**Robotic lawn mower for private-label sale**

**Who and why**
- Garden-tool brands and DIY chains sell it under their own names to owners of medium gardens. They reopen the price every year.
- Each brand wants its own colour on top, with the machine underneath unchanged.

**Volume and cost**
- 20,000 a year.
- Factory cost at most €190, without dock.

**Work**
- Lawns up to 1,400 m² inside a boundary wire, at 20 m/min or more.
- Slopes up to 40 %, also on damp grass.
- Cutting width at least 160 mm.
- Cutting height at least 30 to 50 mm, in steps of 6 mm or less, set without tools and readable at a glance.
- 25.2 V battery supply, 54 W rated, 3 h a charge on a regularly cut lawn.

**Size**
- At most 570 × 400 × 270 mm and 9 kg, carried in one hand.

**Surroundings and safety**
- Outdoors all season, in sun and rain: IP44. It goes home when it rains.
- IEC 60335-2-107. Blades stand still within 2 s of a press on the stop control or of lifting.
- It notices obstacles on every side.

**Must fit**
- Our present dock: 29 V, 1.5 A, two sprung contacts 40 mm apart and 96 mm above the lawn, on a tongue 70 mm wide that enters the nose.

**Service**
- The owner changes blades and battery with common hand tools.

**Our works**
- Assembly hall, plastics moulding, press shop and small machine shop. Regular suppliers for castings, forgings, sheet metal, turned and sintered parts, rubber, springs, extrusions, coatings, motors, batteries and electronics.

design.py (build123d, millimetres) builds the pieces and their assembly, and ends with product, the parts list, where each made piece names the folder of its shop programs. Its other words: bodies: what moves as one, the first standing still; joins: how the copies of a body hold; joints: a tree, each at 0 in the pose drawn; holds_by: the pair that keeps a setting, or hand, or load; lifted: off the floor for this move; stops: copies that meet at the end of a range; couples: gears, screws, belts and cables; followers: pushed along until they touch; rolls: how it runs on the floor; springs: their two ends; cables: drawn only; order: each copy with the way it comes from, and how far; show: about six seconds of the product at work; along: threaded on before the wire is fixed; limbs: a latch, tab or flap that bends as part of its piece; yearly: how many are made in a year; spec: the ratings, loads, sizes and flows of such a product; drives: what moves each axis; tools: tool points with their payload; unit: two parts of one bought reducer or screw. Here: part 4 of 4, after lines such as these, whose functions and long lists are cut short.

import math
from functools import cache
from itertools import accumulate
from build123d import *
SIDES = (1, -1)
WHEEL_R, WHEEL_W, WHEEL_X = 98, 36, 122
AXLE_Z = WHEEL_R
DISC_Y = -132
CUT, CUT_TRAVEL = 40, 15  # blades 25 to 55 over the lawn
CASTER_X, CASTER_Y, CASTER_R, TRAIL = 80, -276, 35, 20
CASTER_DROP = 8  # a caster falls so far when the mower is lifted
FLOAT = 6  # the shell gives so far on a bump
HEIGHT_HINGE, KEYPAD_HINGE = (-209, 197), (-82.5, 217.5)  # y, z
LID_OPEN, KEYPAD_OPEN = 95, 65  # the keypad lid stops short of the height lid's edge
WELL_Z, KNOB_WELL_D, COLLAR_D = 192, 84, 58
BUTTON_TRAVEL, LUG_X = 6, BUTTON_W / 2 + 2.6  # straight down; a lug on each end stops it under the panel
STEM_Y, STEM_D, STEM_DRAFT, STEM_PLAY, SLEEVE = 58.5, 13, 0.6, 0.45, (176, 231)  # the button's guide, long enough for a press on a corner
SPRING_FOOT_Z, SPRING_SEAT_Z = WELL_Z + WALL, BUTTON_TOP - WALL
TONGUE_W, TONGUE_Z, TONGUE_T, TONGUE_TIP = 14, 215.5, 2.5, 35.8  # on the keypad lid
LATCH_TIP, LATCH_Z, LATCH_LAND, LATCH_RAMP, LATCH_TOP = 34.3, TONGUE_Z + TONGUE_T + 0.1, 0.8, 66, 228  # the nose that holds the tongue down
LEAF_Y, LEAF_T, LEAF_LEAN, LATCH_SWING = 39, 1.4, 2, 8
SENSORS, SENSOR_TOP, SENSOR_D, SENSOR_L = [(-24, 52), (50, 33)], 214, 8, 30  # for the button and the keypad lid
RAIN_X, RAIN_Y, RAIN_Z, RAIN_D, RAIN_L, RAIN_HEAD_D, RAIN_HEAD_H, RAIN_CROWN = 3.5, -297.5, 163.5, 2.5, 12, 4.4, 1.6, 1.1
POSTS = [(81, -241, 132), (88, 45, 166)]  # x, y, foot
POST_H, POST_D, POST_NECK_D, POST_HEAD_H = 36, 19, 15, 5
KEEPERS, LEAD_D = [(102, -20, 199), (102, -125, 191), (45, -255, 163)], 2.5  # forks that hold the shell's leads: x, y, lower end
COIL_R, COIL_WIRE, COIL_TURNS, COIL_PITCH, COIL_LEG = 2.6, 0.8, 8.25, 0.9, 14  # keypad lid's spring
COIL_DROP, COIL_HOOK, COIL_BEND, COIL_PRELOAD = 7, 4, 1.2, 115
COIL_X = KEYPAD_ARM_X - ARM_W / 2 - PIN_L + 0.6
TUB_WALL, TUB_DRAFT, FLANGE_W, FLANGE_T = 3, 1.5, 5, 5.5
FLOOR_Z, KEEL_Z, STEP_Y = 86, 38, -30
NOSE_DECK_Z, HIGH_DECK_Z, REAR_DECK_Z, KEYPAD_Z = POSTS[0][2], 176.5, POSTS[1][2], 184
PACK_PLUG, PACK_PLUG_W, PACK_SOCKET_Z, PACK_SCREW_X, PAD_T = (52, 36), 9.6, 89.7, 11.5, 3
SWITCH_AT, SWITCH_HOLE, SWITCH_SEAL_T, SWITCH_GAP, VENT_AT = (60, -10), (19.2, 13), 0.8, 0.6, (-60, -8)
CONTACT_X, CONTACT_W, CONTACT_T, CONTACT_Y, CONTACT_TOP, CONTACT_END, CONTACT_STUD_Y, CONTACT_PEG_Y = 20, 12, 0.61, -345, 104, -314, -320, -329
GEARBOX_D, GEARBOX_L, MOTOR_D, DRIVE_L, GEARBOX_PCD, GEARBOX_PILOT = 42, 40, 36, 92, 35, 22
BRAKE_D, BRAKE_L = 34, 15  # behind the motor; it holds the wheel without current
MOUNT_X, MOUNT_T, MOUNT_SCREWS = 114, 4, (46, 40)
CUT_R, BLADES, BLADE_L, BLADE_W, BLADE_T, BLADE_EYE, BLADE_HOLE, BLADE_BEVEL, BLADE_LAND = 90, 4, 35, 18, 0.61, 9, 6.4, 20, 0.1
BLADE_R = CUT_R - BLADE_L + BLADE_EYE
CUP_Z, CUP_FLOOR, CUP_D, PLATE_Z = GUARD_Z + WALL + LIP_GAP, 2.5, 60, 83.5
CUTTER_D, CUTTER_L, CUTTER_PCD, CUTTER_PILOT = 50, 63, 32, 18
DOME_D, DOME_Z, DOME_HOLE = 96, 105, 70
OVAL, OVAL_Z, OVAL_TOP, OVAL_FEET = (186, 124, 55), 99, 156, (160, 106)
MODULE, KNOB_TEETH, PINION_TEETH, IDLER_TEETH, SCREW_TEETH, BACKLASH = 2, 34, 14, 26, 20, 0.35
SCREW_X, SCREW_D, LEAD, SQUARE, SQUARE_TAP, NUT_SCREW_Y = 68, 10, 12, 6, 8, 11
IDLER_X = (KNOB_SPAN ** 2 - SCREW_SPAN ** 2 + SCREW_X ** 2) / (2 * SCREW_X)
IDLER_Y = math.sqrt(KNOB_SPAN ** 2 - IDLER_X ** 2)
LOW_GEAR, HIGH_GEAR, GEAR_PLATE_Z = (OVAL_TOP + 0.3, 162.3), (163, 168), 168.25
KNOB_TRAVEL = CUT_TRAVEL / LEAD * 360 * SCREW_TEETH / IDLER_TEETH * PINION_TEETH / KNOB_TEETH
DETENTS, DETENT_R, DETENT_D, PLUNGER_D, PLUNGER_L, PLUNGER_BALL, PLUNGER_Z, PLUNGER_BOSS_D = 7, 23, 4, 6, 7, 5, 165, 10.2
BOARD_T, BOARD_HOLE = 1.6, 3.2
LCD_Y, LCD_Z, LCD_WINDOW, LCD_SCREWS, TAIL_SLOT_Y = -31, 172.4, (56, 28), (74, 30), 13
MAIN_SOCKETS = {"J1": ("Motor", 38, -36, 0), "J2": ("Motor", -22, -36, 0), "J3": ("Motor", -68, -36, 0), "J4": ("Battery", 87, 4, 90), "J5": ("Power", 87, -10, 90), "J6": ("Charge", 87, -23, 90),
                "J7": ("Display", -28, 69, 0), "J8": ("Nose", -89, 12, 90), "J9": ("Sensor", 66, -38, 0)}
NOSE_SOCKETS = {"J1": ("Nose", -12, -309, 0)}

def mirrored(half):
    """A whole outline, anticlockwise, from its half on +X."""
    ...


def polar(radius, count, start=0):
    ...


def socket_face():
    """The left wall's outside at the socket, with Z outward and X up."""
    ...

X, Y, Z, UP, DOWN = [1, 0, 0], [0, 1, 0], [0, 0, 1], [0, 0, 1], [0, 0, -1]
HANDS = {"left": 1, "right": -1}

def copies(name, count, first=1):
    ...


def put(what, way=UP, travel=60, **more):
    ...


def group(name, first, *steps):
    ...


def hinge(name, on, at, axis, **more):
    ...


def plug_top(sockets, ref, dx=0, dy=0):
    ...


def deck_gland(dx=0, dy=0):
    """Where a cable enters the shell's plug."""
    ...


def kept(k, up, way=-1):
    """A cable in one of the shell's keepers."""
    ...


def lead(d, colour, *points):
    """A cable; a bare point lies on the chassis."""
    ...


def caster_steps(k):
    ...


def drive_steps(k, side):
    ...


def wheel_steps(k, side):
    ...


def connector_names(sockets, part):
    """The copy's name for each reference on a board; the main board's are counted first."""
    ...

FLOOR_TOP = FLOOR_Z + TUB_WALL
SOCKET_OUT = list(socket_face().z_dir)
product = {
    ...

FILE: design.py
    "bodies": {
        "chassis": ["Tub-1"],
        **{f"{hand} wheel": [f"{name}-{k}" for name in ("Gearmotor shaft", "Wheel hub", "Wheel", "Tyre", "Wheel washer", "Wheel nut", "Wheel cap")] for k, hand in enumerate(HANDS, 1)},
        **{f"{hand} caster": [f"{name}-{k}" for name in ("Caster fork", "Caster stem", "Stem clip", "Lift magnet", "Caster axle", "Axle clip")] for k, hand in enumerate(HANDS, 1)},
        **{f"{hand} caster wheel": [f"Caster wheel-{k}"] for k, hand in enumerate(HANDS, 1)},
        "height knob": ["Knob gear-1", "Height knob-1", "Knob screw-1"], "idler": ["Idler-1"], "lift screw": ["Lift screw-1", "Screw gear-1", "Gear washer-1", "Gear screw-1"], "detent": ["Detent ball-1"],
        "carrier": ["Carrier-1", "Blade motor-1", "Motor O-ring-1", "Lift nut-1", "Guard-1", *copies("Nut screw", 2), *copies("Motor screw", 4), *copies("Motor washer", 4), *copies("Guard screw", 4)],
        "disc": ["Blade rotor-1", "Spindle hub-1", "Set screw-1", "End washer-1", "End screw-1", "Disc-1", *copies("Disc screw", 3), *copies("Blade insert", BLADES), *copies("Blade screw", BLADES)],
        **{f"blade {k}": [f"Blade-{k}"] for k in range(1, BLADES + 1)},
        "shell": ["Shell-1", "Top cover-1", "Centre panel-1", "Bumper-1", "Lid spring-1", "Button spring-1", "Button guide-1", *copies("Guide screw", 4), *copies("Stop sensor", 2), *copies("Sensor nut", 4),
                  *copies("Cover screw", 10), *copies("Panel screw", 7), *copies("Rain pin", 2), *copies("Bump magnet", 2), *copies("Catch magnet", 2)],
        "height lid": ["Height lid-1", *copies("Lid magnet", 2), *copies("Height arm", 2), *copies("Arm screw", 4)],
        "keypad lid": ["Keypad lid-1", "Lid magnet-3", *copies("Keypad arm", 2), *copies("Arm screw", 4, 5)], "stop button": ["Stop button-1", "Stop magnet-1"],
    },

    # The screws of blades, disc, hub, blade motor, gearboxes and lift gear have a locking patch on their threads
    "joins": [
        *([name, "Tub-1", "press"] for name in (*copies("Stem bush", 4), *copies("Guide rod", 2), *copies("Tower cap", 2))),  # the housing's domes keep the rods in
        ["Main switch-1", "Tub-1", "snap"], ["Bellows-1", "Tub-1", "snap"], ["Vent-1", "Tub-1", "glue"], ["Battery pad-1", "Tub-1", "glue"],
        *([name, "Tub-1", "glue"] for name in (*copies("Charging contact", 2), *copies("Stud sleeve", 2), *copies("Weight screw", 2))),  # sealant round the holes in the floor; a stud clamps metal on metal through its sleeve
        *([f"{a}-{k}", f"{b}-{k}", how] for a, b, how in (("Caster stem", "Caster fork", "press"), ("Lift magnet", "Caster stem", "glue"), ("Contact stud", "Stud sleeve", "glue"),
                                                          ("Shaft seal", "Motor flange", "press"), ("Tyre", "Wheel", "overmould"), ("Wheel cap", "Wheel", "snap")) for k in (1, 2)),
        ["Detent-1", "Height housing-1", "press"], ["Screw gear-1", "Lift screw-1", "press"],
        *([name, "Disc-1", "press"] for name in copies("Blade insert", BLADES)),  # knurled, and melted in
        ["Bumper-1", "Shell-1", "snap"],  # pegs at the nose; along the flanks it is held by adhesive tape
        ["Keypad-1", "Chassis cover-1", "glue"], *([name, "Shell-1", "snap"] for name in copies("Post", 4)), *([name, "Centre panel-1", "press"] for name in copies("Rain pin", 2)),
        *([name, "Shell-1", "glue"] for name in (*copies("Bump magnet", 2), *copies("Catch magnet", 2))), *([name, "Height lid-1", "glue"] for name in copies("Lid magnet", 2)),
        ["Lid magnet-3", "Keypad lid-1", "glue"], ["Stop magnet-1", "Stop button-1", "glue"],
        *([name, board, "solder"] for sockets, board in ((MAIN_SOCKETS, "Main board-1"), (NOSE_SOCKETS, "Nose board-1")) for name in connector_names(sockets, "socket")),
        *([plug, socket, "press"] for sockets in (MAIN_SOCKETS, NOSE_SOCKETS) for plug, socket in zip(connector_names(sockets, "plug"), connector_names(sockets, "socket"))),  # they latch
    ],
    "joints": [
        *(hinge(f"{hand} wheel", "chassis", (side * WHEEL_X, 0, AXLE_Z), X) for hand, side in HANDS.items()),
        *({"name": f"{hand} caster", "type": "turn-slide", "on": "chassis", "moves": f"{hand} caster", "at": [side * CASTER_X, CASTER_Y, FLOOR_Z], "axis": DOWN,
           "range": [0, CASTER_DROP], "holds_by": "load", "lifted": True} for hand, side in HANDS.items()),
        *(hinge(f"{hand} caster wheel", f"{hand} caster", (side * CASTER_X, CASTER_Y + TRAIL, CASTER_R), X) for hand, side in HANDS.items()),
        hinge("height knob", "chassis", (0, DISC_Y, GEAR_PLATE_Z), Z, range=[-KNOB_TRAVEL, KNOB_TRAVEL], holds_by=["Detent ball-1", "Knob gear-1"]),
        hinge("idler", "chassis", (IDLER_X, DISC_Y + IDLER_Y, LOW_GEAR[1]), Z), hinge("lift screw", "chassis", (SCREW_X, DISC_Y, OVAL_TOP), Z),
        {"name": "detent", "type": "slide", "on": "chassis", "moves": "detent", "at": [-DETENT_R, DISC_Y, PLUNGER_Z], "axis": DOWN, "range": [0, 1.3]},
        {"name": "cutting height", "type": "slide", "on": "chassis", "moves": "carrier", "at": [0, DISC_Y, CUT + PLATE_Z], "axis": Z, "range": [-CUT_TRAVEL, CUT_TRAVEL]},
        hinge("disc", "carrier", (0, DISC_Y, CUT), Z),
        *(hinge(f"blade {k}", "disc", (x, DISC_Y + y, CUT), Z) for k, (x, y) in enumerate(polar(BLADE_R, BLADES), 1)),
        {"name": "shell float", "type": "slide", "on": "chassis", "moves": "shell", "at": [0, DISC_Y, WELL_Z], "axis": Y, "range": [-FLOAT, FLOAT]},  # it gives sideways too
        hinge("height lid", "shell", (0, *HEIGHT_HINGE), X, range=[0, LID_OPEN], holds_by="hand"),  # magnets keep it shut and its weight keeps it open
        {"name": "stop button", "type": "slide", "on": "shell", "moves": "stop button", "at": [0, STEM_Y, WELL_Z], "axis": DOWN, "range": [0, BUTTON_TRAVEL]},
        hinge("keypad lid", "shell", (0, *KEYPAD_HINGE), X, range=[0, KEYPAD_OPEN], after={"stop button": BUTTON_TRAVEL}, holds_by=["Button guide-1", "Keypad lid-1"]),
    ],
    "limbs": [{"name": "latch", "of": "Button guide-1", "box": [[-TONGUE_W, LATCH_TIP - 1, WELL_Z + 4], [TONGUE_W, LEAF_Y + 2, LATCH_TOP + 1]],
               "at": [0, LEAF_Y + LEAF_T / 2, WELL_Z + 4], "axis": [-1, 0, 0], "range": [0, LATCH_SWING]}],
    "stops": [
        {"joint": "cutting height", "at": -CUT_TRAVEL, "between": ["Carrier-1", "Tub-1"]}, {"joint": "cutting height", "at": CUT_TRAVEL, "between": ["Carrier-1", "Height housing-1"]},
        *({"joint": "shell float", "at": side * FLOAT, "between": ["Shell-1", "Chassis cover-1"]} for side in SIDES),
        *({"joint": f"{hand} caster.slide", "at": at, "between": [f"{name}-{k}", f"Stem bush-{2 * k - lower}"]} for k, hand in enumerate(HANDS, 1) for at, name, lower in ((0, "Caster fork", 1), (CASTER_DROP, "Stem clip", 0))),
        {"joint": "stop button", "at": 0, "between": ["Stop button-1", "Centre panel-1"]}, {"joint": "stop button", "at": BUTTON_TRAVEL, "between": ["Stop button-1", "Shell-1"]},
        *({"joint": "height knob", "at": side * KNOB_TRAVEL, "between": ["Knob gear-1", "Height housing-1"]} for side in SIDES),
        {"joint": "height lid", "at": 0, "between": ["Height lid-1", "Shell-1"]}, {"joint": "height lid", "at": LID_OPEN, "between": ["Height arm-1", "Shell-1"]},
        {"joint": "keypad lid", "at": KEYPAD_OPEN, "between": ["Keypad arm-1", "Shell-1"]},
    ],
    "couples": [
        {"follows": "idler", "drive": "height knob", "ratio": -KNOB_TEETH / PINION_TEETH, "between": ["Idler-1", "Knob gear-1"]},
        {"follows": "lift screw", "drive": "idler", "ratio": -IDLER_TEETH / SCREW_TEETH, "between": ["Screw gear-1", "Idler-1"]},
        {"follows": "cutting height", "drive": "lift screw", "ratio": -LEAD / 360, "between": ["Lift nut-1", "Lift screw-1"], "unit": True},
    ],
    "followers": [{"joint": "detent", "between": ["Detent ball-1", "Knob gear-1"], "toward": -1}, {"joint": "latch", "between": ["latch", "Stop button-1"], "toward": -1}],
    "springs": [
        *({"copy": name, "from": ["chassis", [x, y, z]], "to": ["shell", [x, y, z + POST_H]]} for name, (x, y, z) in zip(copies("Post", 4), mirrored(POSTS))),
        {"copy": "Bellows-1", "from": ["chassis", [0, DISC_Y, DOME_Z - TUB_WALL]], "to": ["carrier", [0, DISC_Y, CUT + CUP_Z]]},
        {"copy": "Button spring-1", "from": ["shell", [0, STEM_Y, SPRING_FOOT_Z]], "to": ["stop button", [0, STEM_Y, SPRING_SEAT_Z]]},
        {"copy": "Lid spring-1", "from": ["shell", [COIL_X, KEYPAD_HINGE[0] + COIL_LEG, KEYPAD_HINGE[1] + COIL_R]],
         "to": ["keypad lid", [COIL_X + COIL_TURNS * COIL_PITCH + COIL_BEND + COIL_HOOK, KEYPAD_HINGE[0] - COIL_R, KEYPAD_HINGE[1] - COIL_DROP]]},
    ],
    "drives": [
        *({"joint": f"{hand} wheel", "by": [f"Gearmotor-{k}", f"Gearmotor shaft-{k}"], "rated": 3, "peak": 4.5, "speed": 216} for k, hand in enumerate(HANDS, 1)),
        {"joint": "disc", "by": ["Blade motor-1", "Blade rotor-1"], "rated": 0.1, "peak": 0.13, "speed": 21000},
    ],
    "tools": [{"on": "Disc-1", "at": [0, DISC_Y, CUT], "payload_kg": 0}],
    "rolls": {"along": [0, -1, 0], "wheels": [*([f"{hand} wheel", f"Tyre-{k}"] for k, hand in enumerate(HANDS, 1)), *([f"{hand} caster wheel", f"Caster wheel-{k}"] for k, hand in enumerate(HANDS, 1))]},
    # Rails: the battery gives 25.2 V, 2.2 A at the rated 54 W (a climb in thick grass) and 6 A at most, through its socket, J4, a 7 A fuse and the main switch at J5.
    #   On a kept lawn it takes about 1.5 A, which the 4.7 Ah of a charge to 28.7 V give for 3 h. A step-down converter, fed by battery or dock, gives 5 V 0.5 A, a regulator 3.3 V 0.4 A.
    #   The dock gives 29 V 1.5 A through the two contacts, J6 (another series than J5, so the two can't be swapped), a 3 A fuse, a transistor and a diode. The transistor is off unless the processor finds the pack's thermistor (J4) between 0 and 45 C and the pack not full.
    # Left wheel J1, disc J2, right wheel J3: one MCT8316Z each, for 8 A, limited to 1.5 A on a wheel and 3 A on the disc; at peak torque these take 1.2 and 2.5 A.
    #   Three phases, three Hall signals and their 5 V share one eight-core lead; a wheel's has two cores more, for its brake. The drivers short the windings, which stops the disc in 1 s from 7 A.
    #   A wheel's brake is released with the full voltage and held off with half of it, 1.25 W; without current its spring holds the wheel.
    # Stop: a latch on the main board makes all three drivers short their windings and takes the current from the wheels' brakes within 5 ms, without the processor, when the button is pressed, the keypad lid opens, both casters drop or a lead breaks.
    #   They stay braked until the cause is gone and the processor, after a start at the keypad, clocks the latch. One dropped caster or the tilt sensor has the processor trip it.
    # Shell: the Hall switches of button and keypad lid and the rain pins, through one plug in the tub's left wall, to J9.
    # Nose board, 3.3 V from J8: two boundary coils, two Hall sensors for bumps, and a Hall switch beside each caster's stem.
    # Display and keypad: the keypad's tail goes into the display, whose lead is long enough to be plugged into J7 with the cover set aside. The tilt sensor is on the main board.
    "cables": [
        lead(5, "black", ["chassis", [MOUNT_X - DRIVE_L - BRAKE_L / 2, -BRAKE_D / 2, AXLE_Z], [0, -1, 0]], (18, -42, 103), (30, -58, 116), ["chassis", [36, -64, 144], UP], ["chassis", [38, -50, 161], Y], plug_top(MAIN_SOCKETS, "J1")),
        lead(5, "black", ["chassis", [DRIVE_L + BRAKE_L / 2 - MOUNT_X, -BRAKE_D / 2, AXLE_Z], [0, -1, 0]], (-22, -42, 102), (-54, -57, 113), ["chassis", [-67, -64, 144], UP], ["chassis", [-68, -50, 161], Y], plug_top(MAIN_SOCKETS, "J3")),
        lead(4.5, "black", ["carrier", [0, DISC_Y + CUTTER_D / 2, CUT + 90], Y], (5, -89, 134), (11.5, -73, 143), (10.5, -63.5, 160), (-2, -52.5, 169.5), (-16, -41, 164), plug_top(MAIN_SOCKETS, "J2")),
        *(lead(2.5, colour, ["chassis", [PACK_PLUG[0], PACK_PLUG[1] + dy, PACK_SOCKET_Z + 7], UP], (60, 36 + dy, 108), (84, 35 + dy, 112), ["chassis", [98.5, 32 + dy, 128], UP],
               (97.5, 27 + dy, 150 + dy / 2), (92, 15, 158.5 + dy), plug_top(MAIN_SOCKETS, "J4", 0, -dy)) for dy, colour in ((1.5, "red"), (-1.5, "black"))),
        lead(1.2, "white", ["chassis", [PACK_PLUG[0] - 3, PACK_PLUG[1], PACK_SOCKET_Z + 7], UP], (58, 36, 111), (83, 35, 115), ["chassis", [96.5, 33, 128], UP], (95, 26, 147), (89, 14, 154), plug_top(MAIN_SOCKETS, "J4", -2.5)),
        *(lead(2, "red", ["chassis", [SWITCH_AT[0] + side * 3.5, SWITCH_AT[1], KEEL_Z - SWITCH_GAP + 17.1], UP], (62 + side * 3, -16, 68), ["chassis", [64 + side * 3, -23, 86], UP], (72 + side * 2, -25 - side * 1.2, 108), (90, -22 - side * 1.5, 118),
               ["chassis", [98.5, -16 - side * 1.5, 131], UP], (98.5, -11 - side * 1.5, 148), (93, -10 - side * 1.5, 154), plug_top(MAIN_SOCKETS, "J5", 0, -side * 1.2)) for side in SIDES),
        *(lead(2, colour, ["chassis", [side * CONTACT_X, CONTACT_STUD_Y + 15, FLOOR_TOP + 5.05], Y], (22 + side * 10, -280, 103 + side * 1.5), (55, -240, 106 + side * 1.5), (88, -198, 110.5 + side * 1.5), ["chassis", [97.3, -160, 108 + side * 1.5], Y],
               ["chassis", [97.3, -100, 108 + side * 1.5], Y], (95, -60, 128 + side * 2), (89, -42, 150 + side * 1.5), (87, -31, 155 + side * 1.2), plug_top(MAIN_SOCKETS, "J6", 0, side * 1.2)) for side, colour in zip(SIDES, ("red", "black"))),
        *(lead(1.5, colour, [*plug_top(NOSE_SOCKETS, "J1", 2 * side)[:2], UP], ["chassis", [-12 + 2 * side, -303.5, 127], Y], (-25 + side, -275, 118 + side), (-55, -240, 110 + side), (-92, -200, 110 + side),
               ["chassis", [-97.3, -160, 110 + side], Y], ["chassis", [-97.3, -100, 110 + side], Y], (-97, -55, 134 + side), (-92, -15, 146 + side), (-89, 4 + 2 * side, 146 + side), plug_top(MAIN_SOCKETS, "J8", 0, 2 * side))
          for side, colour in zip(SIDES, ("yellow", "black"))),
        # the rain pins' cores are soldered on; the shell's leads are moulded into one plug
        *(lead(1.2, "grey", ["shell", [side * RAIN_X, RAIN_Y, RAIN_Z - RAIN_L], DOWN], ["shell", [8 + side * 3, -291 - side, 143 + side * 0.8]], ["shell", [34 + side, -275, 156 + side * 0.8]], kept(2, 4.6 + side * 0.8, 1),
               (57 + side, -228 - side, 162 + side * 0.5), (96, -219 - side, 156), (117, -208 - side, 143), deck_gland(side * 0.7, -2)) for side in SIDES),
        lead(LEAD_D, "black", ["shell", [*SENSORS[0], SENSOR_TOP - SENSOR_L], DOWN], ["shell", [-15, 45, 172]], ["shell", [12, 38, 171]], ["shell", [42, 40, 171]], ["shell", [68, 24, 175]], ["shell", [95, 3, 195]],
             kept(0, 2.6), kept(1, 2.6), (109, -153, 184), (113, -168, 157), (118, -192, 143), deck_gland(0, 3)),
        lead(LEAD_D, "black", ["shell", [*SENSORS[1], SENSOR_TOP - SENSOR_L], DOWN], ["shell", [57, 26, 174.5]], ["shell", [71, 15, 181]], ["shell", [93, 0, 199]],
             kept(0, 5.4), kept(1, 5.4), (109, -156, 186), (113, -171, 159), (118, -194, 146), deck_gland(0, 0.4)),
        lead(3, "black", ["chassis", list(socket_face().from_local_coords((0, 0, -15))), [-1, 0, 0]], (76, -204, 102), (68, -204, 112), (74, -202, 122), (88, -190, 123), (96, -172, 118), ["chassis", [97.3, -150, 116], Y],
             ["chassis", [97.3, -100, 116], Y], (86, -74, 122), ["chassis", [69, -65, 140], UP], ["chassis", [66, -51, 153], Y], plug_top(MAIN_SOCKETS, "J9")),
        # the display's lead: two six-core ribbons, one for the display and one for the keys
        *(lead(1.2, "grey", ["chassis", [-20 - side, LCD_Y + 14 + side, LCD_Z], DOWN],
               *((x, y, z + side) for x, y, z in ((-14, -4, 158), (25, 8, 156), (62, 22, 156), (66, 44, 156), (35, 52, 156), (-20, 34, 156), (-46, 42, 154), (-34, 60, 149))), plug_top(MAIN_SOCKETS, "J7", 0, side)) for side in SIDES),
        # the keypad's tail: rows and columns
        *(lead(0.6, "grey", ["chassis", [x, TAIL_SLOT_Y, KEYPAD_Z], DOWN], ["chassis", [x, TAIL_SLOT_Y, 178], DOWN], (x, 4, 170), ["chassis", [x, LCD_Y + LCD_SCREWS[1] / 2 + 3.5, LCD_Z + BOARD_T / 2], [0, -1, 0]]) for x in (-3, 3)),
    ],
    "order": [
        {"put": ["Tub-1"]}, *caster_steps(1), *caster_steps(2),
        put(copies("Front weight", 2)), put(copies("Weight screw", 2), DOWN, 20), put(["Main switch-1", "Switch gasket-1"], DOWN, 25), put("Vent-1", UP, 100),
        put(copies("Charging contact", 2), DOWN, 30), put(copies("Contact stud", 2), DOWN, 20), *(put(copies(name, 2), UP, 40) for name in ("Stud sleeve", "Stud washer", "Contact nut", "Ring terminal", "Terminal nut")),
        put("Deck socket-1", SOCKET_OUT, 25), put("Deck socket nut-1", [-k for k in SOCKET_OUT], 20),
        put("Pack socket-1"), put(copies("Pack socket screw", 2)), put("Battery pad-1", DOWN),
        group("nose board", "Nose board-1", put(connector_names(NOSE_SOCKETS, "socket"), UP, 15)), put("@nose board", UP, 30), put(copies("Nose board screw", 4), UP, 20), put(connector_names(NOSE_SOCKETS, "plug"), UP, 20),
        *drive_steps(1, 1), *drive_steps(2, -1),
        put(copies("Guide rod", 2), UP, 40), put("Bellows-1", DOWN, 70),
        group("cutting unit", "Carrier-1", put("Motor O-ring-1", UP, 70), put(["Blade motor-1", "Blade rotor-1"], UP, 90), put(copies("Motor washer", 4), DOWN, 25), put(copies("Motor screw", 4), DOWN, 25),
              put("Spindle hub-1", DOWN, 25), put("Set screw-1", X, 12), put(["Lift nut-1", "Lift screw-1"], UP, 50), put(copies("Nut screw", 2), UP, 20)),
        put("@cutting unit", UP, 120), put("Guard-1", DOWN, 40), put(copies("Guard screw", 4), DOWN, 30),
        group("disc", "Disc-1", put(copies("Blade insert", BLADES), DOWN, 12), put(copies("Blade", BLADES), DOWN, 10), put(copies("Blade screw", BLADES), DOWN, 12)), put("@disc", DOWN, 30), put(copies("Disc screw", 3), DOWN, 20),
        put("End washer-1", DOWN, 20), put("End screw-1", DOWN, 20),
        put("Height housing-1", UP, 80), put(copies("Housing screw", 4), UP, 80), put(["Detent-1", "Detent ball-1"], UP, 12), put("Screw gear-1", UP, 15), put("Gear washer-1", UP, 15), put("Gear screw-1", UP, 15),
        put("Idler-1", UP, 20), put("Knob gear-1", UP, 20),
        put("Gear plate-1", UP, 30), put(copies("Plate screw", 4), UP, 20), put("Coupling O-ring-1", UP, 25),
        group("main board", "Main board-1", put(connector_names(MAIN_SOCKETS, "socket"), UP, 15)), put("@main board", UP, 30), put(copies("Main board screw", 6), UP, 30), put(connector_names(MAIN_SOCKETS, "plug"), UP, 20),
        put("Rim seal-1", UP, 90),
        group("chassis cover", "Chassis cover-1", put("Display-1", DOWN, 70), put(copies("Display screw", 4), DOWN, 20), put("Keypad-1", UP, 15),
              put(copies("Post", 4), UP, 10), put(copies("Post flange", 4), UP, 50), put(copies("Post screw", 16), UP, 20)),
        put("@chassis cover", UP, 90), put(copies("Rim screw", 12), UP, 20), put("Height knob-1", UP, 20), put("Knob screw-1", UP, 40),
        put("Battery-1", DOWN, 60), put("Battery gasket-1", DOWN, 10), put("Battery cover-1", DOWN, 15), put(copies("Battery screw", 7), DOWN, 20),
        group("shell", "Shell-1", put(copies("Bump magnet", 2), DOWN, 15), put(copies("Catch magnet", 2), UP, 15), put("Button guide-1", UP, 45), put(copies("Guide screw", 4), UP, 45), put("Button spring-1", UP, 50),
              *(step for k in (1, 2) for step in (group(f"sensor {k}", f"Stop sensor-{k}", put(f"Sensor nut-{2 * k - 1}", UP, 35)), put(f"@sensor {k}", DOWN, 40), put(f"Sensor nut-{2 * k}", UP, 45))),
              group("button", "Stop button-1", put("Stop magnet-1", DOWN, 45)), put("@button", UP, 70),
              group("keypad lid", "Keypad lid-1", put("Lid magnet-3", DOWN, 15), put(copies("Keypad arm", 2), DOWN, 20), put(copies("Arm screw", 4, 5), DOWN, 20), put("Lid spring-1", [-1, 0, 0], 12)),
              put("@keypad lid", UP, 60),
              group("height lid", "Height lid-1", put(copies("Lid magnet", 2), DOWN, 10), put(copies("Height arm", 2), DOWN, 20), put(copies("Arm screw", 4), DOWN, 20)), put("@height lid", UP, 40),
              put("Centre panel-1", UP, 60), put(copies("Panel screw", 7), DOWN, 20), put(copies("Rain pin", 2), UP, 20), put("Bumper-1", [0, -1, 0], 180)),
        put("@shell", UP, 190),  # each post is drawn up through the wide end of its keyhole and snapped inward
        put("Top cover-1", UP, 170), put(copies("Cover screw", 10), DOWN, 20), put("Deck plug-1", SOCKET_OUT, 15),
        *wheel_steps(1, 1), *wheel_steps(2, -1),
    ],
    "show": [
        {"move": {"roll": 450, "disc": -2160}, "seconds": 1.8, "steady": True},
        {"move": {"shell float": FLOAT, "disc": -2520}, "seconds": 0.3, "steady": True},
        {"move": {"shell float": 0, "roll": 250, "left caster.turn": -180, "right caster.turn": 180, "disc": -3600}, "seconds": 1},
        {"move": {"stop button": BUTTON_TRAVEL}, "seconds": 0.3},
        {"move": {"keypad lid": KEYPAD_OPEN}, "seconds": 0.6},
        {"move": {"stop button": 0, "height lid": LID_OPEN}, "seconds": 0.8},
        {"move": {"height knob": KNOB_TRAVEL}, "seconds": 1.2},
    ],
    "spec": {"size": [355, 500, 240], "grams": 8300, "volts": 25.2, "watts": 54, "ip": 44, "run_hours": 3},
}
